**Kick-off: twin-head screwdriving gantry**

Our television assembly plants still drive the screws of 55 inch back frames by hand, and torque and missed screws depend on the shift. The group's automation department will build a floor-standing gantry machine with two screwdriving heads for these lines, 40 a year. An operator lays the frame in, presses start and takes it out.

**The work**
- The plastic frame is 1,209 × 689 mm; with any inserts it weighs up to 15 kg.
- Screws are M3 pan-head (ISO 7045), up to 10 mm long. Their heads sit in recesses 7 mm wide and 4 mm deep, as near as 12 mm to the frame's edge.
- A frame laid in back to front must be evident before start.

**Performance**
- Each head fetches and drives a screw within 7 s, anywhere in its half of the frame.
- Position repeats within 0.1 mm.
- Torque can be set from 0.3 to 1.5 N m.

**Place and supply**
- Floor space is 2.2 m wide and 1.8 m deep, including everything that moves while it runs, but not the pendant and supply leads.
- The frame is laid in at 650 to 850 mm above the floor, to match the benches.
- The machine weighs at most 350 kg, the limit of the goods lift. Two people must be able to roll it to another line.
- Supply is 220 V, 50 Hz, single phase, at 1,000 W, and shop air at 0.5 to 0.7 MPa. The hall is dry and heated.

**Safety**
- The emergency stop cuts power to the motors, and neither head may drop.

**Cost**
- Aim for €12,000 a machine in parts and labour. Processes and suppliers are open.

## Design

## What 7 seconds and 15 kg ask for

Screws are fetched at the ends of the beam, where nothing crosses the work. The longest trip is then about 730 mm, from a screw presenter to the middle of the frame. At 800 mm/s and 5 m/s² it takes 730/800 + 0.8/5 = 1.07 s each way. Four Z strokes take 1.2 s, 20 turns at 1,000 rpm take 1.2 s, and I allow 0.4 s for the pick. The sum is about 5 s.

The load on the fixture is 15 kg plus two drivers pressing with up to 50 N each: 147 + 100 = 247 N.

## Which parts move

| Choice | Taken | Loses |
|---|---|---|
| Y motion | Table under a fixed beam: about 28 kg plus 15 kg of work | Moving bridge: about 55 kg, with a drive needed at both ends |
| X drive | Toothed belt, one per head | 16 mm ball screw, 20 mm lead: it whirls at 15.1 × 10⁷ × 13/1,600² = 770 rpm. At 80% of that it gives 205 mm/s, and the trip out and back alone takes 7.1 s. A thicker screw costs more, twice over |
| Deck | 10 mm aluminium, 58 kg | 10 mm steel: 111 kg more, so about 300 kg becomes 411 kg |
| Cabinet | Bolted slotted profile | Welded steel: needs a fixture and straightening, although the deck already gives the accuracy |

The moving table needs depth. From buffer to buffer it sweeps from 828 mm ahead of the machine's middle to 768 mm behind it, 1,596 mm in all, of the 1,800 mm allowed, still without a guard.

## A flat deck on a plain frame

The cabinet is 1,800 × 1,200 mm, of 40 mm profile with 50 mm corner posts. The deck's top is at 650 mm, which puts the work's rest at 740 mm. The deck is one plate, with both Y rail seats routed in one set-up. The frame under it can therefore be sawn and bolted.

Four levelling feet carry the machine and hold the castors 2 mm off the floor. With the feet wound up, it rolls.

## The beam and its posts

The beam is one extruded section, 92 mm high and 1,724 mm long. Its front chamber holds both belts, and a closed box behind it is the cable duct. Two 15 mm rails lie 56 mm apart on seats milled together. Two heads of 10.7 kg at the middle bend it by 210 × 1,724³/(48 × 69,000 × 3.2 × 10⁶) = 0.10 mm, taken as simply supported. The sprung driver follows that.

The posts are 36 mm plate, 155 mm deep. If both heads accelerate the same way, 107 N at 306 mm above the deck bends them by about 0.01 mm.

## Force on each axis

| Axis | Needs | Drive gives |
|---|---|---|
| X, 800 mm/s | 10.7 kg × 4/3 for the rotor × 5 m/s² + 20 N drag = 91 N | 125 N, peak 188 N |
| Y, 500 mm/s | 43 kg × 14/13 × 2 m/s² + 20 N = 113 N | the same |
| Z, 400 mm/s | 4 kg × (9.81 + 5) = 59 N, plus rotor and screw | 140 N, peak 340 N |
| Spindle | 0.3 to 1.5 N m | 0.2 to 2 N m |

X and Y use the same type of drive: a closed-loop stepper, a 3:1 gearhead and a 20-tooth pulley, 100 mm a turn. The peak is 1.05 N m × 3 × 0.95/0.0159 m = 188 N. Each belt strand is set to 190 N, so the short one stays taut. The shaft then carries 380 N of its permitted 500 N, and for moments up to 560 N of 700 N, when the carriage is next to the pulley. Steppers instead of servos serve the price aim.

Z uses a 12 mm ball screw of 20 mm lead. It would run back under the head's weight, so its motor has a power-off brake.

A head at full speed brings, with its rotor, ½ × 10.7 × 4/3 × 0.8² = 4.6 J. One polyurethane buffer takes ½ × 190 × 9² = 7.7 J in 9 mm. Two heads that run into each other after an emergency stop bring up to 9.1 J to the one buffer between them, so a stronger one must be chosen before release.

## Holding a screw and following it down

Vacuum holds the screw's head in a hardened tip. The tip stops on the work and the bit goes on. The bit's end lies 8 mm above the tip's end, a 2.4 mm head in a 4 mm recess lies 1.6 mm below it, and the bit enters the head's cross by up to 1.8 mm. That needs 11.4 mm, and the nozzle floats 12 mm. The driver floats 18 mm on its own spring, so the Z axis needn't match the thread's pitch.

The driver clamp's dowel holes and the nozzle rail's groove are cut in one set-up, which keeps bit and nozzle in line.

## Laying the frame in

The frame rests on two bars and ten rubber rests. Four leaf springs push it against the front and left locators, which have lead-ins. A frame turned round lands on a post with one lug, 12 mm too high.

## Pieces, at 40 machines a year

No piece justifies a mould or press tool. Extrusion dies are the only shaped tooling.

| Pieces | Material | Process, and what it asks |
|---|---|---|
| Frame members, beam, Z bodies, fascia | 6063-T6 | Sawn extrusion; one constant section |
| Deck, posts, carriages, saddles, Z end plates, clamps | 6061-T6 | Milled; few set-ups, corners with a cutter's radius |
| Table, driver and presenter plates | 6061-T6 | Laser-cut, then drilled or milled |
| Doors, side and rear panels | DC01, powder coated | Laser-cut, folded where they need stiffness |
| Y and Z covers, deck skin | 5052-H32 | Laser-cut; Y covers folded |
| Foot plates, belt plate | S235, zinc plated | Laser-cut and tapped |
| Nozzle tips | C45 | Turned and hardened |
| Pushers | 301 spring strip | Laser-cut and formed |
| Belt guards | PETG | Printed |
| Fascia end caps | Acrylic | Laser-cut |

Rails, ball screws, belts, motors, screwdrivers, screw presenters, cable chains and switchgear are bought.

## Leads, air and the stop circuit

Head leads rise behind the posts, run inside the beam to its middle and pass through a cable chain on top to each head. One 600 W supply at 48 V feeds all five motor drives. The emergency stop opens two contactors, one before the supply and one in the 48 V rail, and closes both Z brakes.

## Building and servicing it

Frame, floor, feet, fascia and electrical plate come first, then the deck and the Y tracks. The beam is built on a bench with belts, motors, posts and heads. It is then set on two dowels at the left post, and the play of the right post's bolts takes up the beam's length. Table, cables, panels and doors follow. The rear panels come off from outside for the Y motor and wiring. The X motors come out from behind the beam.

## Check against the brief

- **Work and reach:** met. The bits reach to 6 mm from the frame's front edge; 12 mm is asked. In a 4 mm recess the nozzle's float has 0.6 mm to spare.
- **15 kg:** to be tested. The Y drive needs 113 N of 125 N, but the 20 N of drag in that is a guess; above 32 N it needs a stronger motor. How far the table plate gives under a driver at the frame's rim is to be tested.
- **Frame back to front:** met, by sight. It stands 12 mm too high at one lug, but no sensor reports it.
- **7 s a screw:** to be tested; about 5 s by working when both heads' screws lie in one row. The heads share the table, so otherwise one waits for the other. The program, still to be written, must then let them take turns: two drives of 1.8 s, Z strokes included, and two table moves of up to 1.6 s make 6.8 s.
- **0.1 mm:** to be tested. Gearhead backlash of 8 arcmin is 100 × 8/21,600 = 0.04 mm; belt stretch adds to it, and how much is still to be worked out.
- **Torque:** met, 0.2 to 2 N m.
- **Floor space:** met without a guard; to be checked with it. It is 1,952 mm wide over the cable chains' loops and 1,596 mm deep over the table's travel. An open cabinet door needs more room in front, for service only.
- **Loading height:** met, 740 mm.
- **350 kg:** the pieces add up to about 300 kg without a guard; to be weighed with it. Rolling by two people is to be tested.
- **1,000 W:** to be tested. The supplies' outputs add up to 600 + 120 + 120 + 75 = 915 W, so with a tenth lost they would draw 1,017 W if all ran full at once. The loads at 24 V and 15 V are only 55 and 72 W, which makes 941 W; the drives' current limits must keep it there.
- **Air:** met at 0.6 MPa, for which the ejectors are set; their vacuum at 0.5 MPa is to be tested. If it is too weak, ejectors made for 0.5 MPa must replace them.
- **Emergency stop:** missed, for a head can still drop. The axis motors' power is cut by two contactors, the screwdrivers' by one, but the presenters' motors keep theirs: their supply must move behind the first contactor. The brakes' hold is to be tested. They act through the Z belts, so a broken belt would let a head drop. Before release they must sit on the ball screws instead of the motors, and close before a guard door unlocks; their size and the room for them have to be worked out. The model still has the brakes on the motors.
- **€12,000:** not costed yet; parts and labour must be added up before release. Belts, steppers, stock profile and bought drivers serve it.

Weak spots, all still open:
- Guarding is missed: there is no guard or light curtain. The table passes the presenters with 10 mm of room and comes out behind the cabinet, so before its release the machine must get a guard on all sides, with the start, reset and stop buttons on its outside, and with doors at the front and at the screw presenters that are locked whenever an axis moves. Its frame, doors and locks have to be worked out: open or shut, they have to fit into the 204 mm of depth and the 50 kg left.
- Only the left Y track is driven, so the guides take the table's twist. With full payload the load's inertia is 13 times the rotor's, which makes tuning harder. The twist's share of the 0.1 mm has to be calculated.
- Each motor's notch opens the beam's closed box over 88 mm, which costs stiffness in torsion there. The beam's twist under the heads needs a sum, and the notch a stiffener if it is too large.
- The keypad lies under the table at the loading position and is awkward to reach there. None of its keys starts a move. It must go to the guard's outside with the buttons.

design.py (build123d, millimetres) builds the pieces and their assembly, and ends with product, the parts list, where each made piece names the folder of its shop programs. Its other words: bodies: what moves as one, the first standing still; joins: how the copies of a body hold; joints: a tree, each at 0 in the pose drawn; stops: copies that meet at the end of a range; couples: gears, screws, belts and cables; springs: their two ends; cables: drawn only; order: each copy with the way it comes from, and how far; show: about six seconds of the product at work; carries: the load of its use; yearly: how many are made in a year; spec: the ratings, loads, sizes and flows of such a product; drives: what moves each axis; tools: tool points with their payload. Part 1 of 5:

FILE: design.py
"""Twin-head screwdriving gantry: a profile cabinet, a table (Y) and two heads (X, Z) on one fixed beam."""
import math
from collections import namedtuple
from functools import cache
from itertools import product as combinations

from build123d import *


# ------------------------------------------------------------------ sizes
# Stock sheet
SPRING_STRIP, THIN, SHEET, STOUT, HEAVY, LIGHT_PLATE, PLATE, THICK_PLATE = 0.76, 1.21, 1.52, 1.9, 4.76, 6.35, 7.94, 9.53
CORNER_RELIEF = 0.8

# Cabinet: 40 series profile, slot 8, core for M8
LENGTH, DEPTH, FRAME_LOW, FRAME_TOP = 1800, 1200, 100, 640
PROFILE, CORNER = 40, 50
SLOT, LIP, SLOT_ROOM, SLOT_DEPTH, CORE, KEY_HOLE = 8.2, 4.3, 20, 12.2, 6.8, 6.6
LONG_RAIL, SIDE_RAIL, CROSS_RAIL = LENGTH - 2 * CORNER, DEPTH - 2 * CORNER, DEPTH - 2 * PROFILE
CORNER_POST = FRAME_TOP - FRAME_LOW
MID_POST = CORNER_POST - 2 * PROFILE
FRAME_MID = (FRAME_LOW + FRAME_TOP) / 2
RAIL_X, RAIL_Y = (LENGTH - PROFILE) / 2, (DEPTH - PROFILE) / 2
RAIL_Z = (FRAME_LOW + PROFILE / 2, FRAME_TOP - PROFILE / 2)
CORNER_X, CORNER_Y = (LENGTH - CORNER) / 2, (DEPTH - CORNER) / 2
BAY = (LONG_RAIL - 2 * PROFILE) / 3
SIDE_BAY = (SIDE_RAIL - PROFILE) / 2
MID_X = (BAY + PROFILE) / 2
CROSS_X = 350
PANEL_DEPTH, PANEL_RECESS, PANEL_SCREW = 27, 3, 150
PANEL_PLAY = 0.8  # a folded sheet is this much narrower than the frame opening that its flanges are screwed into
SIDE_WIDTH, ELECTRICAL_HEIGHT = SIDE_BAY - PANEL_PLAY, MID_POST - PANEL_PLAY
REAR_WIDTH, REAR_HEIGHT, REAR_SCREW = BAY + PROFILE - 2, CORNER_POST - 4, 200
FLOOR_INSET, FLOOR_SCREW_Y, CASTOR_STEM = 10, 300, 15
FOOT_X, FOOT_Y, CASTOR_X, CASTOR_Y = 845, 530, 605, 545
FOOT_PLATE_Z = FRAME_LOW - THIN - THICK_PLATE

# Doors
DOOR_GAP, DOOR_LOW, DOOR_TOP, DOOR_DEPTH = 3, 142, 540, 12
DOOR_WIDTH, DOOR_HEIGHT, DOOR_MID = BAY - 2 * DOOR_GAP, DOOR_TOP - DOOR_LOW, (DOOR_LOW + DOOR_TOP) / 2
HINGE_Z, HINGE_HEIGHT, LEAF, LEAF_THICK, HINGE_SCREW, LEAF_HOLE = (195, 447), 48, 38, 5, 13, 24
LATCH_Z, LATCH_IN, LATCH_SCREW, LOCK_DROP = 320, 58, 44, 24
DOOR_SWING = 165

# Deck and fascia
DECK_THICK = 10
DECK = FRAME_TOP + DECK_THICK
FASCIA_SECTION = [(0, 544, 1), (0, 651, 1), (-30, 651, 6), (-102, 615, 4), (-102, 597, 2), (-86, 592, 2), (-86, 544, 3)]
FASCIA_WALL, FASCIA_LAND, END_CAP = 3.5, 9, 4
FASCIA_LENGTH = LENGTH - 2 * END_CAP
FASCIA_BOLT_X = (-750, -150, 150, 750)
STOP_X, BUTTON_X, SOCKET_X, KEYPAD_X, BUTTON_Z = 860, 845, 225, 300, 572
START_X, START_UP = 770, 56  # the start button, a hand's breadth clear of the table
CABLE_HOLE_X, CABLE_HOLE_Y, CABLE_HOLE = 825, 400, 44

# Guides, as HIWIN HGH15CA, HGH20CA and MGN9C
Guide = namedtuple("Guide", "rail_w rail_h pitch screw seat width length height under holes_x holes_y tap tap_depth")
GUIDE_15 = Guide(15, 15, 60, 4, 9.7, 34, 61.4, 28, 4.3, 26, 26, 4, 5)
GUIDE_20 = Guide(20, 17.5, 60, 5, 9, 44, 77.5, 30, 4.6, 36, 32, 5, 6)
GUIDE_9 = Guide(9, 6.5, 20, 3, 3, 20, 28.9, 10, 2, 10, 15, 3, 3)
RAIL_SHOULDER, RAIL_ROOM = 2, 2  # each rail is pushed against a milled edge of this height, and has this room on its other side

# Belt drives of X and Y: HTD 5M, 15 wide, on a pulley and an idler of 20 teeth each
BELT_PITCH, PULLEY_TEETH, PULLEY_D, TOOTH_GROOVE, BELT_WIDTH, BELT_BACK = 5, 20, 30.7, 3.2, 15, 1.7
BELT_OUT, PULLEY_MID = PULLEY_D / 2 + BELT_BACK, 20
GEAR_RATIO, GEAR_SHAFT, KEY, KEY_PROUD = 3, 14, 5, 2  # the gearhead's output shaft has a key to DIN 6885
CLAMP_TEETH, BELT_CLAMP_WIDTH, BELT_CLAMP_THICK, BELT_SQUEEZE = 8, 26, 7.5, 0.2  # one clamp for each end of a belt
BELT_CLAMP_LENGTH, BELT_CLAMP_PITCH = CLAMP_TEETH * BELT_PITCH, (CLAMP_TEETH + 1) * BELT_PITCH
MOTOR_HOLES, MOTOR_PILOT, MOTOR_FLANGE, SHAFT = 47.14, 38.1, 6, 8  # NEMA 23 face
FORK_WIDTH, FORK_GAP, FORK_HEIGHT, FORK_NOSE, FORK_THROAT, FORK_BACK = 29, 21, 32, 12, 20, 32
ROLLER_WIDTH, TENSION_ROD, TENSION_SINK = 20, 55, 18
BEARING_D, BEARING_WIDTH, PRESS = 22, 7, 0.02  # 608; how much smaller a hole is than what is pressed into it
BEARING_SEAT, PILOT_SEAT = BEARING_D - 0.012, MOTOR_PILOT + 0.1  # the bearing seat is 22 M7
SLIDING_SEAT = BEARING_D + 0.02  # 22 G7
DOWEL, DOWEL_DEPTH, DOWEL_PLAY = 4, 7, 0.03  # the heads' dowels, their holes' depth, and how much larger a hole is than the dowel that slides into it

# Y axis and table
TRACK_X, Y_STROKE = 322, 835
Y_RAIL_FROM, Y_RAIL, Y_RAIL_Z = -580, 1100, DECK - RAIL_SHOULDER
Y_COVER_WIDTH, Y_COVER_TOP, Y_COVER_LIP, Y_COVER_END = 150, 690, 28, 540
Y_COVER_LENGTH = Y_COVER_END + DEPTH / 2
Y_END_THICK, Y_END_WIDTH, Y_END_HEIGHT = 12, 140, Y_COVER_TOP - SHEET - DECK
Y_ENDS = (-DEPTH / 2 + Y_END_THICK / 2, Y_COVER_END - Y_END_THICK / 2)
Y_BELT_X, Y_BELT_Z, Y_MOTOR_Y, Y_IDLER_Y, Y_BLOCK_PITCH = 42, DECK + FORK_WIDTH / 2, 505, -548, 120
TABLE_Y, TABLE_Z, TABLE_LENGTH, TABLE_DEPTH = -445, 694, 1240, 720
TABLE_TOP = TABLE_Z + LIGHT_PLATE
SADDLE_WIDTH, SADDLE_LENGTH, SADDLE_LOW, SADDLE_WEB, SADDLE_LUG = 190, 200, 655, 9, 12
BAR_Y, BAR_LENGTH, BAR_SCREW_X = 160, 1220, (-590, -220, 220, 590)
LOCATOR_LENGTH, LOCATOR_DEPTH, LOCATOR_HEIGHT, LOCATOR_WALL = 200, 55, 67, 14
LOCATOR_LEAD, LOCATOR_LEAD_ANGLE = 5, 30  # the lead-in on the inner top edges
WORK_LENGTH, WORK_DEPTH = 1209, 689
WORK_RIB_X, RIB_REST_Y, SIDE_REST, KEY_POST_AT, KEY_POST = (-305, 0, 305), 333, (602, 297), (100, -256), 60
# Leaf springs push the work against the front and left locators
PUSHER_X, PUSHER_Y, PUSHER_WIDTH, PUSHER_RADIUS = 390, 250, 16, 3.2
PUSHER_FOOT, PUSHER_LEG, PUSHER_TIP = 28, 32, 20
PUSHER_LEAN, PUSHER_FLARE, PUSHER_FREE = 10, 25, 5  # degrees from upright of leg and tip, and how much further the free leg leans

# Gantry
POST_X, POST_THICK, POST_FRONT, POST_BACK = RAIL_X, 36, 190, 345
POST_BOLT_Y, POST_DOWEL_Y = (215, 320), (245, 290)
BEAM_Z, BEAM_HEIGHT, BEAM_FRONT, BEAM_BACK = 956, 92, 240, 340
BEAM_TOP = BEAM_Z + BEAM_HEIGHT / 2
BEAM_LENGTH = 2 * POST_X - POST_THICK
BEAM_WALL, BEAM_LIP, BEAM_MOUTH, BEAM_WEB_Y, BEAM_WEB = 4.5, 10, 38, 280, 4
BEAM_BOLTS = list(combinations((292, 332), (-38, 38)))
COVER_HEIGHT, COVER_THICK, COVER_DROP, COVER_SCREW = 76, 8, 6, 16
COVER_LENGTH = BEAM_LENGTH + 2 * POST_THICK
X_RAIL, X_RAIL_Z, X_BLOCK_PITCH = 1720, 28, 66
X_BELT_Y, X_BELT_Z, X_MOTOR_X, X_IDLER_X, BELT_JOINT_X = 265, 22.5, 795, 815, -62.5
MOTOR_PLATE, MOTOR_PLATE_WIDTH, MOTOR_PLATE_HEIGHT = 8, 86, 70
X_MOTOR_Y = BEAM_WEB_Y + BEAM_WEB + MOTOR_PLATE
DUCT_Y, DUCT_IN_X, DUCT_HOLE, DUCT_SLOT = 312, 690, 30, (88, 26)
CHAIN_Y, CHAIN_WIDTH, CHAIN_HEIGHT, CHAIN_RADIUS, CHAIN_PITCH, CHAIN_FLOOR = 261, 38, 20, 58, 25, 3
CHAIN_FROM, CHAIN_LOOP_X, CHAIN_END, CHAIN_OUTER = 130, 905, 30, 43
CHAIN_SHELF = BEAM_TOP + 2 * CHAIN_RADIUS

# Heads: x from the head's middle, y and z as in the machine
HEAD_X, Z_RANGE = 785, (-40, 59.5)
CARRIAGE_WIDTH, CARRIAGE_PLATE, CARRIAGE_LOW, CARRIAGE_TOP, CARRIAGE_GAP = 130, 10, 898, 1006, (910, 990)
CARRIAGE_BACK = BEAM_FRONT - GUIDE_15.height
Z_WIDTH, Z_FRONT, Z_BACK, Z_LOW, Z_TOP, Z_WALL, Z_WEB, Z_MOUTH = 80, 107, 187, 860, 1222, 4, 10, 63
Z_SEAT = Z_BACK - Z_WEB
Z_END, Z_FOOT, Z_TOP_PLATE_BACK, Z_COVER_WIDTH, GUARD_HEIGHT = 12, 16, 253, 40, 36
Z_SEAM_Y, Z_SEAM = 135, 1  # the groove down each side
Z_RAIL_FROM, Z_RAIL, Z_SCREW_Y, Z_MOTOR_Y, Z_LEAD = 870, 340, 131, 221, 20
Z_PULLEY_D, Z_BELT_Z = 22.2, 1241  # HTD 3M, 24 teeth
Z_BELT_SET, Z_END_PLAY = 1.25, 0.5  # how far the motor shifts to tension the belt; room over the floating bearing
PAIR_WIDTH, PAIR_NIP, PAIR_NUT = 2 * BEARING_WIDTH, 0.2, 6.5  # the fixed pair of 708 bearings, how far it stands out for its cap to clamp it, and its lock nut
PAIR_LOW = Z_LOW - Z_FOOT - PAIR_NIP
NUT_BLOCK_Z, FLOAT_BLOCK_Z, BRACKET_LOW, BRACKET_SPLIT, BRACKET_TOP, BRACKET_FRONT = 985, 1052, 940, 1018, 1080, 114
BRACKET_BACK = Z_SEAT - GUIDE_15.height
ARM_X, ARM_WIDTH = 25.5, 9
FLOAT_POST, NOZZLE_POST, DRIVER_FLOAT, NOZZLE_FLOAT = (22, 128), (30, 76), 18, 12
SPRING_D, SPRING_WIRE, SPRING_FITTED, SPRING_FREE, SPRING_COILS = 9, 0.8, 38, 45, 12
DRIVER_PLATE_BACK, DRIVER_PLATE_WIDTH, DRIVER_PLATE_LOW, DRIVER_PLATE_TOP = 100, 100, 822, 1276
DRIVER_PLATE_FRONT = DRIVER_PLATE_BACK - PLATE
BIT_Y, BIT_D, COLLAR_D, TIP_Z = 50, 5, 62, 775
CLAMP_LOW, CLAMP_TOP, CLAMP_FRONT, CLAMP_SLIT, CLAMP_BOLT_X = 909, 946, 11, 2, 41
DRIVER_TOP, DRIVER_NOSE = 1253, 883
NOZZLE_RAIL_FROM, NOZZLE_RAIL, NOZZLE_BLOCK_Z = 825, 75, 843
NOZZLE_SEAT, HOLDER_EDGE = DRIVER_PLATE_FRONT + 1, 3  # the floor of the rail's groove, and the height of the holder's edge beside its block
HOLDER_LOW, SHELF_LOW, SHELF_TOP, HOLDER_BACK, HOLDER_WEB = 828, 857, 871, NOZZLE_SEAT - GUIDE_9.height, 7.5
HOUSING_D, HOUSING_LOW, SPIGOT_D, PORT_Z = 36, 815, 24, 835
EJECTOR_Y, EJECTOR_Z, UNION_Z = 145, 1038, (1045, 995)
BRACKET_X, BRACKET_WIDTH, BRACKET_UPRIGHT_Y = 48, 32, 232

# Presenters
PRESENTER_X, PRESENTER_WIDTH, PRESENTER_FRONT, PRESENTER_STEP, PRESENTER_BACK = 730, 200, 20, 115, 275
PRESENTER_LOW, PRESENTER_DECK, PRESENTER_TOP = 664, 734, 828
RISER_WIDTH, RISER_FRONT, RISER_BACK = 230, -30, 300
RISER_SLOT, RISER_SET, RISER_WASHER = (8, 11), 3, 1.2  # the plate shifts this far each way in y, to bring the pick-up notch under the nozzle

# Electrical plate: x as in the machine, y up from the middle of the frame
PANEL_Y, PANEL_WIDTH, PANEL_FLANGE = -150, 1120, 30
DIN_X, DIN_Y, DIN_LENGTH = -330, 120, 440
Unit = namedtuple("Unit", "width height depth places")
FILTER = Unit(60, 90, 45, [(-450, -110)])
POWER_SUPPLY = Unit(215, 115, 50, [(-270, -110)])
DRIVE = Unit(34, 106, 76, [(-70 + 60 * k, 120) for k in range(5)])
CONTROLLER = Unit(200, 120, 36, [(30, -110)])
DRIVER_SUPPLY = Unit(84, 172, 46, [(370, 122), (480, 122)])
BOARD_AT, BOARD_LENGTH, BOARD_WIDTH, BOARD_THICK, BOARD_HOLE_IN, STANDOFF = (270, -110), 120, 80, 1.6, 5, 10
BOARD_PLUGS = {"supply": (-44, -31), "brake 1": (-25, -31), "brake 2": (-11, -31), "ejector 1": (8, -31), "ejector 2": (29, -31), "controller": (50, 0),
               **{name: (-42 + 15 * k, 32) for k, name in enumerate(("y", "x1", "x2", "z1", "z2", "gap"))}}
FAN_AT, FAN_HOLES, ISOLATOR_AT, GLAND_AT, REGULATOR_AT, AIR_AT = (110, 90), 105, (-170, 130), (-170, -160), (40, -110), (150, -110)

# Rubber buffers, 12 across, and the hexagon posts that some stand on
BUFFER, BUFFER_POST = 10, 30
# Polyurethane end buffers of X and Y, as high as wide: 190 N/mm, so 7.7 J in 9 mm
END_BUFFER, END_BUFFER_STUD, END_BUFFER_SINK, END_BUFFER_ROOM = 20, 10, 11, 26
SENSOR_HEIGHT, SENSOR_LEAD_HOLE = 7, 8

# Metric screws: pitch, clearance hole, counterbore
PITCH = {3: 0.5, 4: 0.7, 5: 0.8, 6: 1, 8: 1.25, 10: 1.5, 12: 1.75}
CLEARANCE = {3: 3.4, 4: 4.5, 5: 5.5, 6: 6.6, 8: 9, 12: 13.5}
COUNTERBORE = {3: 6.5, 4: 8, 5: 10, 6: 11, 8: 15}
CAP_HEAD = {3: 5.5, 4: 7, 5: 8.5, 6: 10, 8: 13}
BUTTON_HEAD = {3: 5.7, 4: 7.6, 5: 9.5, 6: 10.5, 8: 14}
SUNK_HEAD = 2.24
CLINCH_HOLE, STANDOFF_HOLE, STUD_HOLE = 5.4, 4.2, 4  # self-clinching M4 nut, M3 standoff and M4 stud

LEFT, RIGHT, FRONT, BACK, DOWN, UP = (-1, 0, 0), (1, 0, 0), (0, -1, 0), (0, 1, 0), (0, 0, -1), (0, 0, 1)
BOTH = (-1, 1)
CUT = Mode.SUBTRACT

# ------------------------------------------------------------------ features
# A set of like holes. way: the outward normal of the face that they enter; points lie on that face.
Holes = namedtuple("Holes", "kind d way points depth through screw sink pitch", defaults=(0, 0, 0))


def grid(xs, ys, zs):
    return list(combinations(*(v if isinstance(v, (tuple, list)) else [v] for v in (xs, ys, zs))))


def pair(pitch, middle=0):
    return (middle - pitch / 2, middle + pitch / 2)


def tapped(m, way, points, depth, through=False, pitch=None):
    return Holes("tap", m, way, points, depth, through, m, 0, pitch or PITCH[m])


def clear(m, way, points, depth):
    return Holes("drill", CLEARANCE[m], way, points, depth, True, m)


def counterbored(m, way, points, depth, sink):
    return Holes("counterbore", CLEARANCE[m], way, points, depth, True, m, sink)


def countersunk(m, way, points, depth):
    return Holes("countersink", CLEARANCE[m], way, points, depth, True, m)


def drilled(d, way, points, depth, through=True):
    return Holes("drill", d, way, points, depth, through)


def reamed(d, way, points, depth, through=False):
    return Holes("ream", d, way, points, depth, through)


def drill_depth(h):
    """How deep the drill's full diameter goes in a blind hole."""
    return h.depth + {"tap": 2 * h.pitch, "ream": 0.5}.get(h.kind, 0)


def drill_size(h):
    return round(h.d - {"tap": h.pitch, "ream": 0.2}.get(h.kind, 0) + 0.001, 1)


def outline(corners):
    """A face through corners (u, v) or (u, v, radius)."""
    with BuildSketch() as sketch:
        Polygon(*[c[:2] for c in corners], align=None)
        for c in corners:
            if len(c) > 2:
                fillet(sketch.vertices().sort_by_distance((*c[:2], 0))[0], c[2])
    return sketch.sketch


def box_corners(u0, u1, v0, v1, radius=0):
    return [(u, v, radius) if radius else (u, v) for u, v in ((u0, v0), (u1, v0), (u1, v1), (u0, v1))]


def mirrored(half):
    """The corners of a section that is symmetric about u = 0, from those of its right half."""
    return half + [(-c[0], *c[1:]) for c in reversed(half)]


def prism(section, axis, start, end, mode=Mode.ADD):
    """Extrudes a section, or its corners: (y, z) along X, (x, z) along Y, (x, y) along Z."""
    plane = {"X": Plane.YZ.offset(start), "Y": Plane.XZ.offset(-end), "Z": Plane.XY.offset(start)}[axis]
    extrude(plane * (outline(section) if isinstance(section, list) else section), end - start, dir=plane.z_dir, mode=mode)


def block(x0, x1, y0, y1, z0, z1, mode=Mode.ADD, radius=0):
    prism(box_corners(min(x0, x1), max(x0, x1), min(y0, y1), max(y0, y1), radius), "Z", z0, z1, mode)


def disc(d, u=0, v=0):
    with BuildSketch() as sketch:
        with Locations((u, v)):
            Circle(d / 2)
    return sketch.sketch


def hexagon(across_flats):
    with BuildSketch() as sketch:
        RegularPolygon(across_flats / 2, 6, major_radius=False)
    return sketch.sketch


def turned(profile, mode=Mode.ADD):
    """Revolves corners (r, z) about Z."""
    revolve(Plane.XZ * outline(profile), Axis.Z, mode=mode)


def facing(point, way, along=None):
    """The place at point whose z points along way."""
    return Plane(tuple(point), x_dir=along, z_dir=way).location


def drill(*sets):
    """Cuts sets of holes into the part that is being built."""
    for h in sets:
        r = h.d / 2
        mouth = [(r, 0)]
        if h.kind == "counterbore":
            mouth = [(COUNTERBORE[h.screw] / 2, 0), (COUNTERBORE[h.screw] / 2, -h.sink), (r, -h.sink)]
        if h.kind == "countersink":
            mouth = [(SUNK_HEAD * h.screw / 2, 0), (r, r - SUNK_HEAD * h.screw / 2)]
        floor = [(r, -h.depth), (0, -h.depth)]
        if not h.through and h.kind in ("tap", "ream"):
            floor = [(r, -h.depth), (drill_size(h) / 2, -h.depth), (drill_size(h) / 2, -drill_depth(h)), (0, -drill_depth(h))]
        with BuildPart(mode=Mode.PRIVATE) as cutter:
            turned([(0, 0), *mouth, *floor])
        with Locations(*[facing(p, h.way) for p in h.points]):
            add(cutter.part, mode=CUT)


def channel(width, depth, t):
    """The section of sheet with both edges folded up, at an inner radius of one thickness."""
    return mirrored([(width / 2, 0, 2 * t), (width / 2, depth), (width / 2 - t, depth), (width / 2 - t, t, t)])


def pan(width, height, depth, t):
    """A tray with four flanges and relieved corners; its outside lies on z = 0."""
    relief = 2 * t + CORNER_RELIEF
    prism(channel(width, depth, t), "Y", relief - height / 2, height / 2 - relief)
    prism(channel(height, depth, t), "X", relief - width / 2, width / 2 - relief)


def tooth_groove(width):
    """The groove for a belt's tooth; x = 0 is the line of the tips."""
    with BuildSketch() as groove:
        SlotCenterToCenter(width / 3, width)
    return groove.sketch


def toothed(d, teeth, groove):
    with BuildSketch() as wheel:
        Circle(d / 2)
        gap = tooth_groove(groove)
        with PolarLocations(d / 2, teeth):
            add(gap, mode=CUT)
    return wheel.sketch


def rail_holes(guide, length):
    """Where a rail's screws stand, from its middle."""
    count = int((length - guide.pitch / 2) // guide.pitch) + 1
    return [(k - (count - 1) / 2) * guide.pitch for k in range(count)]


# ------------------------------------------------------------------ cabinet
@cache
def profile_section(size=PROFILE):
    """Four T-slots round a core. On the corner profile the two inner slots lie on the line of the rails."""
    half, shift = size / 2, (size - PROFILE) / 2
    neck = SLOT_ROOM / 2 - (SLOT_DEPTH - LIP - 3)
    slot = mirrored([(SLOT / 2, half), (SLOT / 2, half - LIP), (SLOT_ROOM / 2, half - LIP), (SLOT_ROOM / 2, half - LIP - 3), (neck, half - SLOT_DEPTH)])
    with BuildSketch() as section:
        RectangleRounded(size, size, 1.5)
        for turn, aside in ((0, -shift), (90, 0), (180, 0), (270, shift)):
            add(Rot(0, 0, turn) * Pos(aside, 0) * outline(slot), mode=CUT)
        with GridLocations(size - 9.8, size - 9.8, 2, 2):
            RectangleRounded(5.4, 5.4, 1, mode=CUT)
        Circle(CORE / 2 if size == PROFILE else 8, mode=CUT)
    return section.sketch


def member(length, holes, size=PROFILE):
    with BuildPart() as bar:
        prism(profile_section(size), "Z", -length / 2, length / 2)
        drill(*holes)
    return bar.part


def end_taps(length):
    return [tapped(8, way, [(0, 0, way[2] * length / 2)], 22) for way in (DOWN, UP)]


CORNER_POST_HOLES = [drilled(KEY_HOLE, LEFT, grid(-CORNER / 2, (PROFILE - CORNER) / 2, pair(MID_POST + PROFILE)), CORNER - SLOT_DEPTH + 1),
                     drilled(KEY_HOLE, FRONT, grid((PROFILE - CORNER) / 2, -CORNER / 2, pair(MID_POST + PROFILE)), CORNER - SLOT_DEPTH + 1)]
LONG_RAIL_HOLES = [*end_taps(LONG_RAIL), drilled(KEY_HOLE, BACK, grid(0, PROFILE / 2, pair(2 * MID_X)), PROFILE),
                   drilled(KEY_HOLE, RIGHT, grid(PROFILE / 2, 0, pair(2 * CROSS_X)), PROFILE), clear(8, RIGHT, grid(PROFILE / 2, 0, FASCIA_BOLT_X), PROFILE)]
SIDE_RAIL_HOLES = [*end_taps(SIDE_RAIL), drilled(KEY_HOLE, BACK, [(0, PROFILE / 2, 0)], PROFILE),
                   counterbored(8, FRONT, grid(0, -PROFILE / 2, POST_BOLT_Y), PROFILE, SLOT_DEPTH)]


@cache
def make_corner_post():
    return member(CORNER_POST, CORNER_POST_HOLES, CORNER)


@cache
def make_long_rail():
    return member(LONG_RAIL, LONG_RAIL_HOLES)


@cache
def make_side_rail():
    return member(SIDE_RAIL, SIDE_RAIL_HOLES)


@cache
def make_cross_rail():
    return member(CROSS_RAIL, end_taps(CROSS_RAIL))


@cache
def make_mid_post():
    return member(MID_POST, end_taps(MID_POST))


FOOT_PLATE_OUTLINE = box_corners(CASTOR_X - 45, LENGTH / 2 - FLOOR_INSET, FOOT_Y - 45, DEPTH / 2 - 8, 6)
FOOT_PLATE_SCREWS = clear(6, DOWN, [(CASTOR_X + 50, RAIL_Y, 0), (FOOT_X - 35, RAIL_Y, 0), (RAIL_X, FOOT_Y - 30, 0)], THICK_PLATE)
FOOT_PLATE_HOLES = [FOOT_PLATE_SCREWS, tapped(12, DOWN, [(FOOT_X, FOOT_Y, 0), (CASTOR_X, CASTOR_Y, 0)], THICK_PLATE, True)]


def flat(corners, thickness, holes, windows=()):
    """A piece cut from sheet or plate, which lies on z = 0."""
    with BuildPart() as sheet:
        prism(corners, "Z", 0, thickness)
        for window in windows:
            prism(window, "Z", 0, thickness, CUT)
        drill(*holes)
    return sheet.part


@cache
def make_foot_plate():
    return flat(FOOT_PLATE_OUTLINE, THICK_PLATE, FOOT_PLATE_HOLES)


def quarters(points):
    return sorted({(sx * x, sy * y, z) for x, y, z in points for sx in BOTH for sy in BOTH})


FLOOR_OUTLINE = box_corners(*pair(LENGTH - 2 * FLOOR_INSET), *pair(DEPTH - FLOOR_INSET), 5)
FLOOR_SCREWS = clear(5, DOWN, quarters([(CROSS_X, FLOOR_SCREW_Y, 0)]), THIN)
FLOOR_EARTH = drilled(STUD_HOLE, DOWN, [(-480, -400, 0)], THIN)
FLOOR_HOLES = [FLOOR_SCREWS, FLOOR_EARTH, clear(6, DOWN, quarters(FOOT_PLATE_SCREWS.points), THIN), clear(12, DOWN, quarters(FOOT_PLATE_HOLES[1].points), THIN)]


@cache
def make_floor():
    return flat(FLOOR_OUTLINE, THIN, FLOOR_HOLES)


SIDE_SCREWS = [clear(5, (-s, 0, 0), grid(s * (SIDE_WIDTH / 2 - THIN), pair(2 * PANEL_SCREW), PROFILE / 2 - PANEL_RECESS), THIN) for s in BOTH]
SIDE_EARTH = drilled(STUD_HOLE, RIGHT, [(SIDE_WIDTH / 2, 30, PROFILE / 2 - PANEL_RECESS)], THIN)


@cache
def make_side_panel():
    with BuildPart() as sheet:
        pan(SIDE_WIDTH, MID_POST - 1, PANEL_DEPTH, THIN)
        drill(*SIDE_SCREWS, SIDE_EARTH)
    return sheet.part


def vents(x, y, length, count):
    return [box_corners(*pair(length, x), *pair(5, y + 12 * (k - (count - 1) / 2)), 2) for k in range(count)]


# The rear panels lie on the frame and come off from outside, for the Y motor and the wiring.
REAR_OUTLINE = box_corners(*pair(REAR_WIDTH), *pair(REAR_HEIGHT), 4)
REAR_SCREWS = clear(5, DOWN, grid(pair(2 * REAR_SCREW), [z - FRAME_MID for z in RAIL_Z], 0), THIN)
REAR_VENTS = vents(-70, -100, 110, 6) + vents(70, -100, 110, 6)
AIR_HOLE, PANEL_EARTH = 20, drilled(STUD_HOLE, DOWN, [(-110, 40, 0)], THIN)
FAN_VENTS = vents(*FAN_AT, 90, 8)
FAN_SCREWS = clear(4, DOWN, grid(pair(FAN_HOLES, FAN_AT[0]), pair(FAN_HOLES, FAN_AT[1]), 0), THIN)
ISOLATOR_SCREWS = clear(4, UP, grid(pair(48, ISOLATOR_AT[0]), ISOLATOR_AT[1], THIN), THIN)
REGULATOR_SCREWS = clear(4, UP, grid(pair(28, REGULATOR_AT[0]), REGULATOR_AT[1], THIN), THIN)
SERVICE_HOLES = [PANEL_EARTH, FAN_SCREWS, ISOLATOR_SCREWS, REGULATOR_SCREWS, drilled(32, DOWN, [(*ISOLATOR_AT, 0)], THIN),
                 drilled(16.4, DOWN, [(*GLAND_AT, 0)], THIN), drilled(AIR_HOLE, DOWN, [(*AIR_AT, 0)], THIN)]


@cache
def make_rear_panel():
    return flat(REAR_OUTLINE, THIN, [REAR_SCREWS, PANEL_EARTH], REAR_VENTS)


@cache
def make_service_panel():
    return flat(REAR_OUTLINE, THIN, [REAR_SCREWS, *SERVICE_HOLES], FAN_VENTS)


def door_holes(side):
    """Hinge screws, latch screws, the lock's hole and, under the lower hinge, the earth stud of a door that is hung at its left (-1) or right (1) edge; y points down."""
    hinge_x, latch_x = side * ((BAY - DOOR_GAP) / 2 - LEAF_HOLE), -side * (DOOR_WIDTH / 2 - LATCH_IN)
    return [clear(5, DOWN, [(hinge_x, DOOR_MID - z + s * HINGE_SCREW, 0) for z in HINGE_Z for s in BOTH], THIN),
            clear(4, UP, grid(latch_x, pair(2 * LATCH_SCREW, DOOR_MID - LATCH_Z), THIN), THIN),
            drilled(19, DOWN, [(latch_x, DOOR_MID - LATCH_Z + LOCK_DROP, 0)], THIN),
            drilled(STUD_HOLE, DOWN, [(hinge_x, DOOR_MID - HINGE_Z[0], 0)], THIN)]


def door(side):
    with BuildPart() as sheet:
        pan(DOOR_WIDTH, DOOR_HEIGHT, DOOR_DEPTH, THIN)
        drill(*door_holes(side))
    return sheet.part


@cache
def make_door():
    return door(-1)


@cache
def make_right_door():
    return door(1)


def unit_screws(unit):
    return [(x, y + s * (unit.height / 2 + 6)) for x, y in unit.places for s in BOTH]


BOARD_HOLES = clear(3, UP, grid(pair(BOARD_LENGTH - 2 * BOARD_HOLE_IN), pair(BOARD_WIDTH - 2 * BOARD_HOLE_IN), BOARD_THICK), BOARD_THICK)
DIN_SCREWS = pair(DIN_LENGTH - 20)
EARTH_AT = (-535, -70)
ELECTRICAL_SCREWS = [clear(5, (0, -s, 0), grid(pair(2 * CROSS_X), s * (ELECTRICAL_HEIGHT / 2 - STOUT), PANEL_FLANGE - 11), STOUT) for s in BOTH]
ELECTRICAL_INSERTS = {
    "Clinch nut": drilled(CLINCH_HOLE, DOWN, [(*p, 0) for unit in (FILTER, POWER_SUPPLY, DRIVE, CONTROLLER, DRIVER_SUPPLY) for p in unit_screws(unit)] + [(DIN_X + x, DIN_Y, 0) for x in DIN_SCREWS], STOUT),
    "Board standoff": drilled(STANDOFF_HOLE, DOWN, [(BOARD_AT[0] + x, BOARD_AT[1] + y, 0) for x, y, _ in BOARD_HOLES.points], STOUT),
    "Earth stud": drilled(STUD_HOLE, DOWN, [(*EARTH_AT, 0)], STOUT)}


@cache
def make_electrical_plate():
    with BuildPart() as plate:
        prism(channel(ELECTRICAL_HEIGHT, PANEL_FLANGE, STOUT), "X", *pair(PANEL_WIDTH))
        drill(*ELECTRICAL_SCREWS, *ELECTRICAL_INSERTS.values())
    return plate.part


@cache
def make_io_board():
    return flat(box_corners(*pair(BOARD_LENGTH), *pair(BOARD_WIDTH)), BOARD_THICK, [BOARD_HOLES])


# ------------------------------------------------------------------ deck and fascia
Y_BELT_AT = -TRACK_X + Y_BELT_X
Y_RAIL_MID = Y_RAIL_FROM + Y_RAIL / 2
Y_END_BOLT_X, Y_COVER_SCREW_X = pair(120), pair(44)
# The home and the far limit sensor lie beside the right rail, in the saddle's tunnel; each lead runs the way given to its grommet
Y_SENSOR_X, Y_SENSOR_LEAD = TRACK_X + 54, 40
Y_SENSORS = ((TABLE_Y - SADDLE_LENGTH / 2 + 10, 1), (TABLE_Y + Y_STROKE + SADDLE_LENGTH / 2 - 10, -1))
Y_LEAD_HOLES = drilled(SENSOR_LEAD_HOLE, UP, [(Y_SENSOR_X, y + s * Y_SENSOR_LEAD, DECK_THICK) for y, s in Y_SENSORS], DECK_THICK)
DECK_EARTH = tapped(4, DOWN, [(-80, -400, 0)], DECK_THICK, True)
RISER_SCREWS = clear(5, UP, grid(pair(RISER_WIDTH - 40), (RISER_FRONT + 15, RISER_BACK - 14), PLATE), PLATE)
Y_RAIL_SEATS = [box_corners(x - GUIDE_20.rail_w / 2, x + GUIDE_20.rail_w / 2 + RAIL_ROOM, *pair(Y_RAIL + 12, Y_RAIL_MID), 5) for x in pair(2 * TRACK_X)]
DECK_SCREWS = countersunk(6, UP, quarters([(780, RAIL_Y, DECK_THICK), (120, RAIL_Y, DECK_THICK), (CROSS_X, 300, DECK_THICK)]) + grid(pair(2 * RAIL_X), -300, DECK_THICK), DECK_THICK)
SKIN_SCREWS = quarters([(840, 540, DECK_THICK), (605, 575, DECK_THICK), (0, 540, DECK_THICK)]) + grid(pair(1680), -380, DECK_THICK)
DECK_HOLES = [
    DECK_SCREWS,
    tapped(4, UP, SKIN_SCREWS + grid(pair(MOTOR_HOLES, Y_BELT_AT), pair(MOTOR_HOLES, Y_MOTOR_Y), DECK_THICK) + [(*DECK_EARTH.points[0][:2], DECK_THICK)], DECK_THICK, True),
    tapped(3, UP, [(Y_SENSOR_X, y, DECK_THICK) for y, _ in Y_SENSORS], DECK_THICK, True),
    tapped(5, UP, grid(pair(2 * TRACK_X), [Y_RAIL_MID + y for y in rail_holes(GUIDE_20, Y_RAIL)], DECK_THICK - RAIL_SHOULDER), DECK_THICK - RAIL_SHOULDER, True),
    tapped(5, UP, [(s * TRACK_X + x, y, DECK_THICK) for s in BOTH for x in Y_END_BOLT_X for y in Y_ENDS]
           + [(s * PRESENTER_X + x, y, DECK_THICK) for s in BOTH for x, y, _ in RISER_SCREWS.points], DECK_THICK, True),
    clear(8, UP, grid(pair(2 * POST_X), POST_BOLT_Y, DECK_THICK), DECK_THICK),
    reamed(6 - PRESS, UP, grid(-POST_X, POST_DOWEL_Y, DECK_THICK), DECK_THICK, True),
    Y_LEAD_HOLES]
DECK_OUTLINE = box_corners(*pair(LENGTH), *pair(DEPTH), 2)
DECK_BORES = [(PILOT_SEAT, Y_BELT_AT, Y_MOTOR_Y), *[(CABLE_HOLE + 14, s * CABLE_HOLE_X, CABLE_HOLE_Y) for s in BOTH]]


@cache
def make_deck_plate():
    with BuildPart() as deck:
        prism(DECK_OUTLINE, "Z", 0, DECK_THICK)
        for seat in Y_RAIL_SEATS:
            prism(seat, "Z", DECK_THICK - RAIL_SHOULDER, DECK_THICK, CUT)
        for bore in DECK_BORES:
            prism(disc(*bore), "Z", 0, DECK_THICK, CUT)
        drill(*DECK_HOLES)
    return deck.part


def skin_half():
    """The right half of the skin's edge: it is notched round the Y track and the post."""
    x, y, gap = LENGTH / 2 - 1, DEPTH / 2 - 1, 1
    track = pair(Y_END_WIDTH + 2 * gap, TRACK_X)
    post = POST_X - POST_THICK / 2 - gap
    return [(track[0], -y), (track[0], Y_COVER_END + gap), (track[1], Y_COVER_END + gap), (track[1], -y), (x, -y, 2), (x, POST_FRONT - gap), (post, POST_FRONT - gap), (post, POST_BACK + gap), (x, POST_BACK + gap), (x, y, 2)]


SKIN_OUTLINE = mirrored(skin_half())
SKIN_WINDOWS = [box_corners(*pair(RISER_WIDTH + 2, s * PRESENTER_X), RISER_FRONT - RISER_SET, RISER_BACK + RISER_SET, 2) for s in BOTH]
SKIN_CLEARANCE = 5  # wide holes under the M4 heads take up the scatter between the laser-cut skin and the deck
SKIN_HOLES = [clear(4, UP, [(x, y, THIN) for x, y, _ in SKIN_SCREWS], THIN)._replace(d=SKIN_CLEARANCE), drilled(CABLE_HOLE, UP, grid(pair(2 * CABLE_HOLE_X), CABLE_HOLE_Y, THIN), THIN)]


@cache
def make_deck_skin():
    return flat(SKIN_OUTLINE, THIN, SKIN_HOLES, SKIN_WINDOWS)


# The fascia's y counts from the frame's front; the land in its back wall takes the bolts, the four bosses the caps' screws.
SLOPE = Vector(0, FASCIA_SECTION[2][0] - FASCIA_SECTION[3][0], FASCIA_SECTION[2][1] - FASCIA_SECTION[3][1]).normalized()
SLOPE_WAY = (0, -SLOPE.Z, SLOPE.Y)
FASCIA_FACE, FASCIA_LEAD_X, STOP_UP, KEYPAD_UP = FASCIA_SECTION[-1][0], (SOCKET_X, 725), 36, 28
FASCIA_BOSSES = [(-6, 550), (-80, 550), (-6, 645), (-95, 609)]
FASCIA_ROOM = [(-3.5, 555.5), (-3.5, 606), (-FASCIA_LAND, 611), (-FASCIA_LAND, 629), (-3.5, 634), (-3.5, 639.5), (-11.5, 639.5, 3), (-11.5, 647.5), (-29.2, 647.5, 3), (-89.5, 617.3), (-89.5, 603.5, 3), (-98.5, 603.5),
               (-98.5, 599.6), (-82.5, 594.6, 3), (-82.5, 555.5), (-74.5, 555.5, 3), (-74.5, 547.5), (-11.5, 547.5), (-11.5, 555.5, 3)]


def on_slope(x, up):
    """The point of the fascia's slope that lies so far up from its front edge."""
    return tuple(Vector(x, *FASCIA_SECTION[3][:2]) + SLOPE * up)


FASCIA_LEAD_HOLES = drilled(AIR_HOLE, BACK, grid(FASCIA_LEAD_X, 0, BUTTON_Z), FASCIA_WALL)
FASCIA_HOLES = [
    *[tapped(4, (s, 0, 0), [(s * FASCIA_LENGTH / 2, y, z) for y, z in FASCIA_BOSSES], 10) for s in BOTH],
    tapped(8, BACK, grid(FASCIA_BOLT_X, 0, RAIL_Z[1]), FASCIA_LAND, True),
    FASCIA_LEAD_HOLES,
    tapped(22, SLOPE_WAY, [on_slope(STOP_X, STOP_UP), on_slope(START_X, START_UP)], FASCIA_WALL + 1, True, 1),
    tapped(16, FRONT, grid((SOCKET_X, BUTTON_X), FASCIA_FACE, BUTTON_Z), FASCIA_WALL, True, 1),
    drilled(6, SLOPE_WAY, [on_slope(KEYPAD_X, KEYPAD_UP)], FASCIA_WALL + 1)]


@cache
def fascia_section():
    with BuildSketch() as section:
        add(outline(FASCIA_SECTION))
        add(outline(FASCIA_ROOM), mode=CUT)
    return section.sketch


@cache
def make_fascia():
    with BuildPart() as fascia:
        prism(fascia_section(), "X", *pair(FASCIA_LENGTH))
        drill(*FASCIA_HOLES)
    return fascia.part


END_CAP_HOLES = clear(4, UP, [(*p, END_CAP) for p in FASCIA_BOSSES], END_CAP)


@cache
def make_end_cap():
    return flat(FASCIA_SECTION, END_CAP, [END_CAP_HOLES])


# ------------------------------------------------------------------ belt idler, the same on X and Y
FORK_PIN = reamed(SHAFT - PRESS, UP, [(0, 0, FORK_WIDTH / 2)], FORK_WIDTH, True)
FORK_HOLES = [FORK_PIN, tapped(6, RIGHT, [(FORK_BACK, 0, 0)], FORK_BACK - FORK_THROAT, True)]


@cache
def make_idler_fork():
    with BuildPart() as fork:
        block(-FORK_NOSE, FORK_BACK, *pair(FORK_HEIGHT), *pair(FORK_WIDTH))
        block(-FORK_NOSE, FORK_THROAT, *pair(FORK_HEIGHT), *pair(FORK_GAP), CUT)
        drill(*FORK_HOLES)
    return fork.part


ROLLER_BORE, LEAD_IN = 19, 0.5
ROLLER_END = ROLLER_WIDTH / 2
ROLLER_RIM = [(PULLEY_D / 2 - LEAD_IN, ROLLER_END), (PULLEY_D / 2 + LEAD_IN, ROLLER_END - 2 * LEAD_IN), (PULLEY_D / 2 + LEAD_IN, 2 * LEAD_IN - ROLLER_END), (PULLEY_D / 2 - LEAD_IN, -ROLLER_END)]
ROLLER_SEAT = [(BEARING_SEAT / 2 + LEAD_IN, ROLLER_END), (BEARING_SEAT / 2, ROLLER_END - LEAD_IN), (BEARING_SEAT / 2, -BEARING_WIDTH), (ROLLER_BORE / 2, -BEARING_WIDTH), (ROLLER_BORE / 2, -ROLLER_END)]


@cache
def make_idler_roller():
    """Toothed like the drive pulley, so the belt runs at the same radius on both."""
    with BuildPart() as roller:
        prism(toothed(PULLEY_D, PULLEY_TEETH, TOOTH_GROOVE), "Z", -ROLLER_END, ROLLER_END)
        turned(ROLLER_RIM + ROLLER_SEAT[::-1], Mode.INTERSECT)
    return roller.part


# ------------------------------------------------------------------ Y tracks and table
Y_BUFFER_X, Y_BUFFER_Z = -42, 21  # in line with the saddle's solid leg
Y_END_BOLTS = counterbored(5, UP, grid(Y_END_BOLT_X, 0, Y_END_HEIGHT), Y_END_HEIGHT, 6.5)
Y_END_HOLES = [Y_END_BOLTS, tapped(4, UP, grid(Y_COVER_SCREW_X, 0, Y_END_HEIGHT), 8), tapped(6, FRONT, [(Y_BUFFER_X, -Y_END_THICK / 2, Y_BUFFER_Z)], Y_END_THICK, True),
               clear(6, FRONT, [(Y_BELT_X, -Y_END_THICK / 2, Y_BELT_Z - DECK)], Y_END_THICK)]


@cache
def make_y_end_block():
    with BuildPart() as end:
        block(*pair(Y_END_WIDTH), *pair(Y_END_THICK), 0, Y_END_HEIGHT)
        drill(*Y_END_HOLES)
    return end.part


Y_COVER_SCREWS = clear(4, DOWN, grid(Y_COVER_SCREW_X, pair(Y_COVER_LENGTH - Y_END_THICK), 0), SHEET)


@cache
def make_y_cover():
    with BuildPart() as cover:
        prism(channel(Y_COVER_WIDTH, Y_COVER_LIP, SHEET), "Y", *pair(Y_COVER_LENGTH))
        drill(Y_COVER_SCREWS)
    return cover.part


SADDLE_SEAT, SADDLE_LEG = Y_RAIL_Z + GUIDE_20.height, Y_BELT_X + BELT_OUT + HEAVY
SADDLE_FLOOR, SADDLE_INSIDE, SADDLE_EDGE, SADDLE_ROOF = SADDLE_SEAT + SADDLE_WEB, SADDLE_WIDTH / 2 - SADDLE_LUG, GUIDE_20.width / 2, SADDLE_SEAT + 3
SADDLE_GROOVE, SADDLE_GROOVE_Z = 12, Y_COVER_TOP - Y_COVER_LIP - 2
SADDLE_POCKET = box_corners(-63, -30, *pair(SADDLE_LENGTH - 30), 9)
SADDLE_SCREWS = counterbored(5, UP, [(x, y + d, SADDLE_FLOOR) for x in pair(GUIDE_20.holes_y) for y in pair(Y_BLOCK_PITCH) for d in pair(GUIDE_20.holes_x)], SADDLE_WEB, 4)
SADDLE_TAPS = tapped(5, UP, grid(pair(SADDLE_WIDTH - SADDLE_LUG), pair(SADDLE_LENGTH - 40), TABLE_Z), 12)
BELT_CLAMP_SCREWS = clear(3, UP, grid(pair(25), pair(20), BELT_CLAMP_THICK), BELT_CLAMP_THICK)
BELT_CLAMP_TAPS = [(middle + u, v) for middle in pair(BELT_CLAMP_PITCH) for u, v, _ in BELT_CLAMP_SCREWS.points]
BELT_PLATE_OUTLINE = box_corners(*pair(108), -BELT_CLAMP_WIDTH / 2, SADDLE_ROOF - Y_BELT_Z, 2)
BELT_PLATE_TAPS = tapped(4, UP, grid(pair(96), 11.5, HEAVY), HEAVY, True)
BELT_PLATE_HOLES = [BELT_PLATE_TAPS, tapped(3, UP, [(*p, HEAVY) for p in BELT_CLAMP_TAPS], HEAVY, True)]
SADDLE_PLATE_SCREWS = counterbored(4, RIGHT, [(SADDLE_WIDTH / 2, y, Y_BELT_Z + z) for y, z, _ in BELT_PLATE_TAPS.points], SADDLE_WIDTH / 2 - SADDLE_LEG, SADDLE_LUG + SADDLE_GROOVE + 3.5)
SADDLE_HOLES = [SADDLE_SCREWS, SADDLE_TAPS, SADDLE_PLATE_SCREWS]


@cache
def make_y_saddle():
    """Its wide leg is the edge for the blocks, and meets the buffers."""
    with BuildPart() as saddle:
        block(*pair(SADDLE_WIDTH), *pair(SADDLE_LENGTH), SADDLE_LOW, TABLE_Z)
        block(-SADDLE_EDGE, SADDLE_LEG, *pair(SADDLE_LENGTH), SADDLE_LOW, SADDLE_SEAT, CUT)
        block(SADDLE_EDGE, SADDLE_LEG, *pair(SADDLE_LENGTH), SADDLE_SEAT, SADDLE_ROOF, CUT)  # the tunnel for belt, idler and pulley
        prism(SADDLE_POCKET, "Z", SADDLE_LOW, SADDLE_SEAT, CUT)
        block(-SADDLE_INSIDE, SADDLE_INSIDE, *pair(SADDLE_LENGTH), SADDLE_FLOOR, TABLE_Z, CUT)
        for s in BOTH:  # grooves for the cover's lips
            block(s * SADDLE_INSIDE, s * (SADDLE_INSIDE - SADDLE_GROOVE), *pair(SADDLE_LENGTH), SADDLE_GROOVE_Z, SADDLE_FLOOR, CUT)
        drill(*SADDLE_HOLES)
    return saddle.part


@cache
def make_belt_plate():
    """It joins the ends of the Y belt, and holds the belt's back clear of the saddle's leg."""
    return flat(BELT_PLATE_OUTLINE, HEAVY, BELT_PLATE_HOLES)


# A pusher's y counts outward from the work's side, and its foot lies under the work.
PUSHER_BEND = PUSHER_RADIUS + SPRING_STRIP
PUSHER_HEEL = PUSHER_BEND - (PUSHER_BEND + PUSHER_RADIUS) * math.cos(math.radians(PUSHER_LEAN)) + PUSHER_LEG * math.sin(math.radians(PUSHER_LEAN))
PUSHER_SCREWS = clear(4, UP, grid(0, pair(12, PUSHER_HEEL - 15), SPRING_STRIP), SPRING_STRIP)


@cache
def make_pusher():
    with BuildPart() as pusher:
        with BuildLine(Plane.YZ):
            foot = Line((PUSHER_HEEL - PUSHER_FOOT, SPRING_STRIP / 2), (PUSHER_HEEL, SPRING_STRIP / 2))
            heel = JernArc(foot @ 1, foot % 1, PUSHER_RADIUS + SPRING_STRIP / 2, 90 + PUSHER_LEAN)
            leg = Line(heel @ 1, heel @ 1 + (heel % 1) * PUSHER_LEG)
            crest = JernArc(leg @ 1, leg % 1, PUSHER_RADIUS + SPRING_STRIP / 2, -PUSHER_LEAN - PUSHER_FLARE)
            Line(crest @ 1, crest @ 1 + (crest % 1) * PUSHER_TIP)
        with BuildSketch(Plane((0, PUSHER_HEEL - PUSHER_FOOT, SPRING_STRIP / 2), x_dir=RIGHT, z_dir=BACK)):
            Rectangle(PUSHER_WIDTH, SPRING_STRIP)
        sweep()
        drill(PUSHER_SCREWS)
    return pusher.part


LOCATOR_SCREWS = [(LOCATOR_WALL / 2, LOCATOR_DEPTH - 12), (25, LOCATOR_WALL / 2), (LOCATOR_LENGTH - 20, LOCATOR_WALL / 2)]
# The work lies against the front and left locators, and has 3 of room at the other two sides.
WORK_X, WORK_Y = LOCATOR_WALL - (TABLE_LENGTH - WORK_LENGTH) / 2, LOCATOR_WALL - (TABLE_DEPTH - WORK_DEPTH) / 2
PUSHERS = [*[Pos(x, WORK_Y + WORK_DEPTH / 2, LIGHT_PLATE) for x in pair(2 * PUSHER_X)], *[Pos(WORK_X + WORK_LENGTH / 2, y, LIGHT_PLATE) * Rot(0, 0, -90) for y in pair(2 * PUSHER_Y)]]
TABLE_OUTLINE = box_corners(*pair(TABLE_LENGTH), *pair(TABLE_DEPTH), 1)

TABLE_SADDLE_SCREWS = clear(5, UP, [(s * TRACK_X + x, y, LIGHT_PLATE) for s in BOTH for x, y, _ in SADDLE_TAPS.points], LIGHT_PLATE)  # their play takes up the rails' distance
TABLE_BAR_SCREWS = countersunk(6, DOWN, grid(BAR_SCREW_X, pair(2 * BAR_Y), 0), LIGHT_PLATE)
TABLE_LOCATOR_SCREWS = countersunk(5, DOWN, quarters([(TABLE_LENGTH / 2 - x, TABLE_DEPTH / 2 - y, 0) for x, y in LOCATOR_SCREWS]), LIGHT_PLATE)
# Rests under the ends of the work's ribs and under its sides, so that a bit at the rim doesn't tip it off the bars
RIB_RESTS, SIDE_RESTS = (tapped(4, UP, [(WORK_X + x, WORK_Y + y, LIGHT_PLATE) for x, y, _ in points], LIGHT_PLATE, True) for points in (grid(WORK_RIB_X, pair(2 * RIB_REST_Y), 0), quarters([(*SIDE_REST, 0)])))
KEY_POST_TAP = tapped(4, UP, [(*KEY_POST_AT, LIGHT_PLATE)], LIGHT_PLATE, True)  # work that is turned round lands on this post with a lug, 12 too high
PUSHER_TAPS = tapped(4, UP, [tuple((place * Pos(x, y)).position) for place in PUSHERS for x, y, _ in PUSHER_SCREWS.points], LIGHT_PLATE, True)
TABLE_HOLES = [TABLE_SADDLE_SCREWS, TABLE_BAR_SCREWS, TABLE_LOCATOR_SCREWS, RIB_RESTS, SIDE_RESTS, KEY_POST_TAP, PUSHER_TAPS]


@cache
def make_table_plate():
    """Closed all over, so that no finger gets between it and the tracks."""
    return flat(TABLE_OUTLINE, LIGHT_PLATE, TABLE_HOLES)


@cache
def make_support_bar():
    return member(BAR_LENGTH, [])


LOCATOR_LEAD_DROP = LOCATOR_LEAD / math.tan(math.radians(LOCATOR_LEAD_ANGLE))


def locator_holes(side):
    return [tapped(5, DOWN, [(side * x, y, 0) for x, y in LOCATOR_SCREWS], 12)]


def locator(side):
    """An L round a corner of the work; its long leg points to +x (1) or -x (-1)."""
    with BuildPart() as corner:
        block(0, side * LOCATOR_LENGTH, 0, LOCATOR_WALL, 0, LOCATOR_HEIGHT)
        block(0, side * LOCATOR_WALL, 0, LOCATOR_DEPTH, 0, LOCATOR_HEIGHT)
        vee = [(0, LOCATOR_HEIGHT - LOCATOR_LEAD_DROP), (LOCATOR_LEAD, LOCATOR_HEIGHT), (-LOCATOR_LEAD, LOCATOR_HEIGHT)]
        prism([(LOCATOR_WALL + u, z) for u, z in vee], "X", *sorted((side * LOCATOR_WALL, side * LOCATOR_LENGTH)), CUT)
        prism([(side * LOCATOR_WALL + u, z) for u, z in vee], "Y", LOCATOR_WALL, LOCATOR_DEPTH, CUT)
        with Locations((side * LOCATOR_WALL, LOCATOR_WALL, LOCATOR_HEIGHT - LOCATOR_LEAD_DROP / 2)):
            Cone(0, LOCATOR_LEAD, LOCATOR_LEAD_DROP, mode=CUT)
        drill(*locator_holes(side))
    return corner.part


@cache
def make_left_locator():
    return locator(1)


@cache
def make_right_locator():
    return locator(-1)


# ------------------------------------------------------------------ gantry
COVER_Z = BEAM_Z - COVER_DROP
COVER_LOW = COVER_Z - COVER_HEIGHT / 2
X_BUFFER_Y, X_SENSOR = CARRIAGE_BACK + 12, (CARRIAGE_BACK - 5, CARRIAGE_LOW + 24)
# The home sensor lies below the post's face, where the carriage can't reach it
SENSOR_POCKET, SENSOR_POCKET_DEPTH = box_corners(*pair(13, X_SENSOR[0]), X_SENSOR[1] - 50, X_SENSOR[1] + 14, 4), SENSOR_HEIGHT + 1


def post_holes(side):
    """The left post (-1) holds the upper belt's idler and stands on two dowels; the right one (1) holds the lower belt's, and its bolts' play takes up the beam's length."""
    x, out, inward = side * POST_THICK / 2, (side, 0, 0), (-side, 0, 0)
    return [counterbored(6, out, [(x, y, BEAM_Z + z) for y, z in BEAM_BOLTS], POST_THICK, 10),
            counterbored(6, out, [(x, X_BELT_Y, BEAM_Z - side * X_BELT_Z)], POST_THICK, TENSION_SINK)._replace(screw=8),  # wide enough for a socket on the tension nut
            tapped(6, inward, [(side * END_BUFFER_SINK - x, X_BUFFER_Y, BEAM_Z)], END_BUFFER_STUD + 2), tapped(3, inward, [(side * SENSOR_POCKET_DEPTH - x, *X_SENSOR)], 7),
            tapped(4, FRONT, grid(0, POST_FRONT + COVER_THICK, pair(2 * COVER_SCREW, COVER_Z)), 10),
            tapped(8, DOWN, grid(0, POST_BOLT_Y, DECK), 24)] + [reamed(6 + DOWEL_PLAY, DOWN, grid(0, POST_DOWEL_Y, DECK), 10)] * (side < 0)


def post(side):
    with BuildPart() as upright:
        block(*pair(POST_THICK), POST_FRONT, POST_BACK, DECK, BEAM_TOP)
        block(*pair(POST_THICK), POST_FRONT, POST_FRONT + COVER_THICK, COVER_LOW, BEAM_TOP, CUT)
        face = -side * POST_THICK / 2
        prism(disc(END_BUFFER_ROOM, X_BUFFER_Y, BEAM_Z), "X", *sorted((face, face + side * END_BUFFER_SINK)), CUT)
        prism(SENSOR_POCKET, "X", *sorted((face, face + side * SENSOR_POCKET_DEPTH)), CUT)
        drill(*post_holes(side))
    return upright.part


@cache
def make_left_post():
    return post(-1)


@cache
def make_right_post():
    return post(1)


@cache
def beam_section():
    """A belt chamber, open to the front between the rails' seats, and behind it a closed box that is the cable duct."""
    top, inner, boss = BEAM_HEIGHT / 2, BEAM_HEIGHT / 2 - BEAM_WALL, 6
    (near, _), (far, z) = BEAM_BOLTS[0], BEAM_BOLTS[-1]
    web, back = BEAM_WEB_Y + BEAM_WEB, BEAM_BACK - BEAM_WALL
    duct = [(web, z - boss), (near + boss, z - boss, 3), (near + boss, inner), (far - boss, inner), (far - boss, z - boss, 3), (back, z - boss)]
    with BuildSketch() as section:
        add(outline(box_corners(BEAM_FRONT - RAIL_SHOULDER, BEAM_BACK, -top, top, 1)))
        add(outline(box_corners(BEAM_FRONT + BEAM_LIP, BEAM_WEB_Y, -inner, inner, 1)), mode=CUT)
        add(outline(box_corners(BEAM_FRONT - RAIL_SHOULDER, BEAM_FRONT + BEAM_LIP, *pair(BEAM_MOUTH))), mode=CUT)
        add(outline(duct + [(c[0], -c[1], *c[2:]) for c in reversed(duct)]), mode=CUT)
    return section.sketch


MOTOR_PLATE_SCREWS = clear(4, UP, grid(pair(72), pair(20), MOTOR_PLATE), MOTOR_PLATE)
MOTOR_PLATE_HOLES = [MOTOR_PLATE_SCREWS, tapped(4, UP, grid(pair(MOTOR_HOLES), pair(MOTOR_HOLES), MOTOR_PLATE), MOTOR_PLATE, True)]
MOTOR_PLATE_OUTLINE = box_corners(*pair(MOTOR_PLATE_WIDTH), *pair(MOTOR_PLATE_HEIGHT), 9)
CHAIN_SCREWS, X_RAIL_SEAT = pair(16), pair(2 * X_RAIL_Z + GUIDE_15.rail_w)
MOTOR_SHIFT = 4  # a motor goes in so much nearer the beam's middle, for its pulley's flange to pass into the belt's loop
NOTCH_WIDTH, NOTCH_LOW, NOTCH_RADIUS = MOTOR_PLATE_WIDTH + 2, X_BELT_Z - MOTOR_PLATE_HEIGHT / 2 - MOTOR_SHIFT - 1, 10
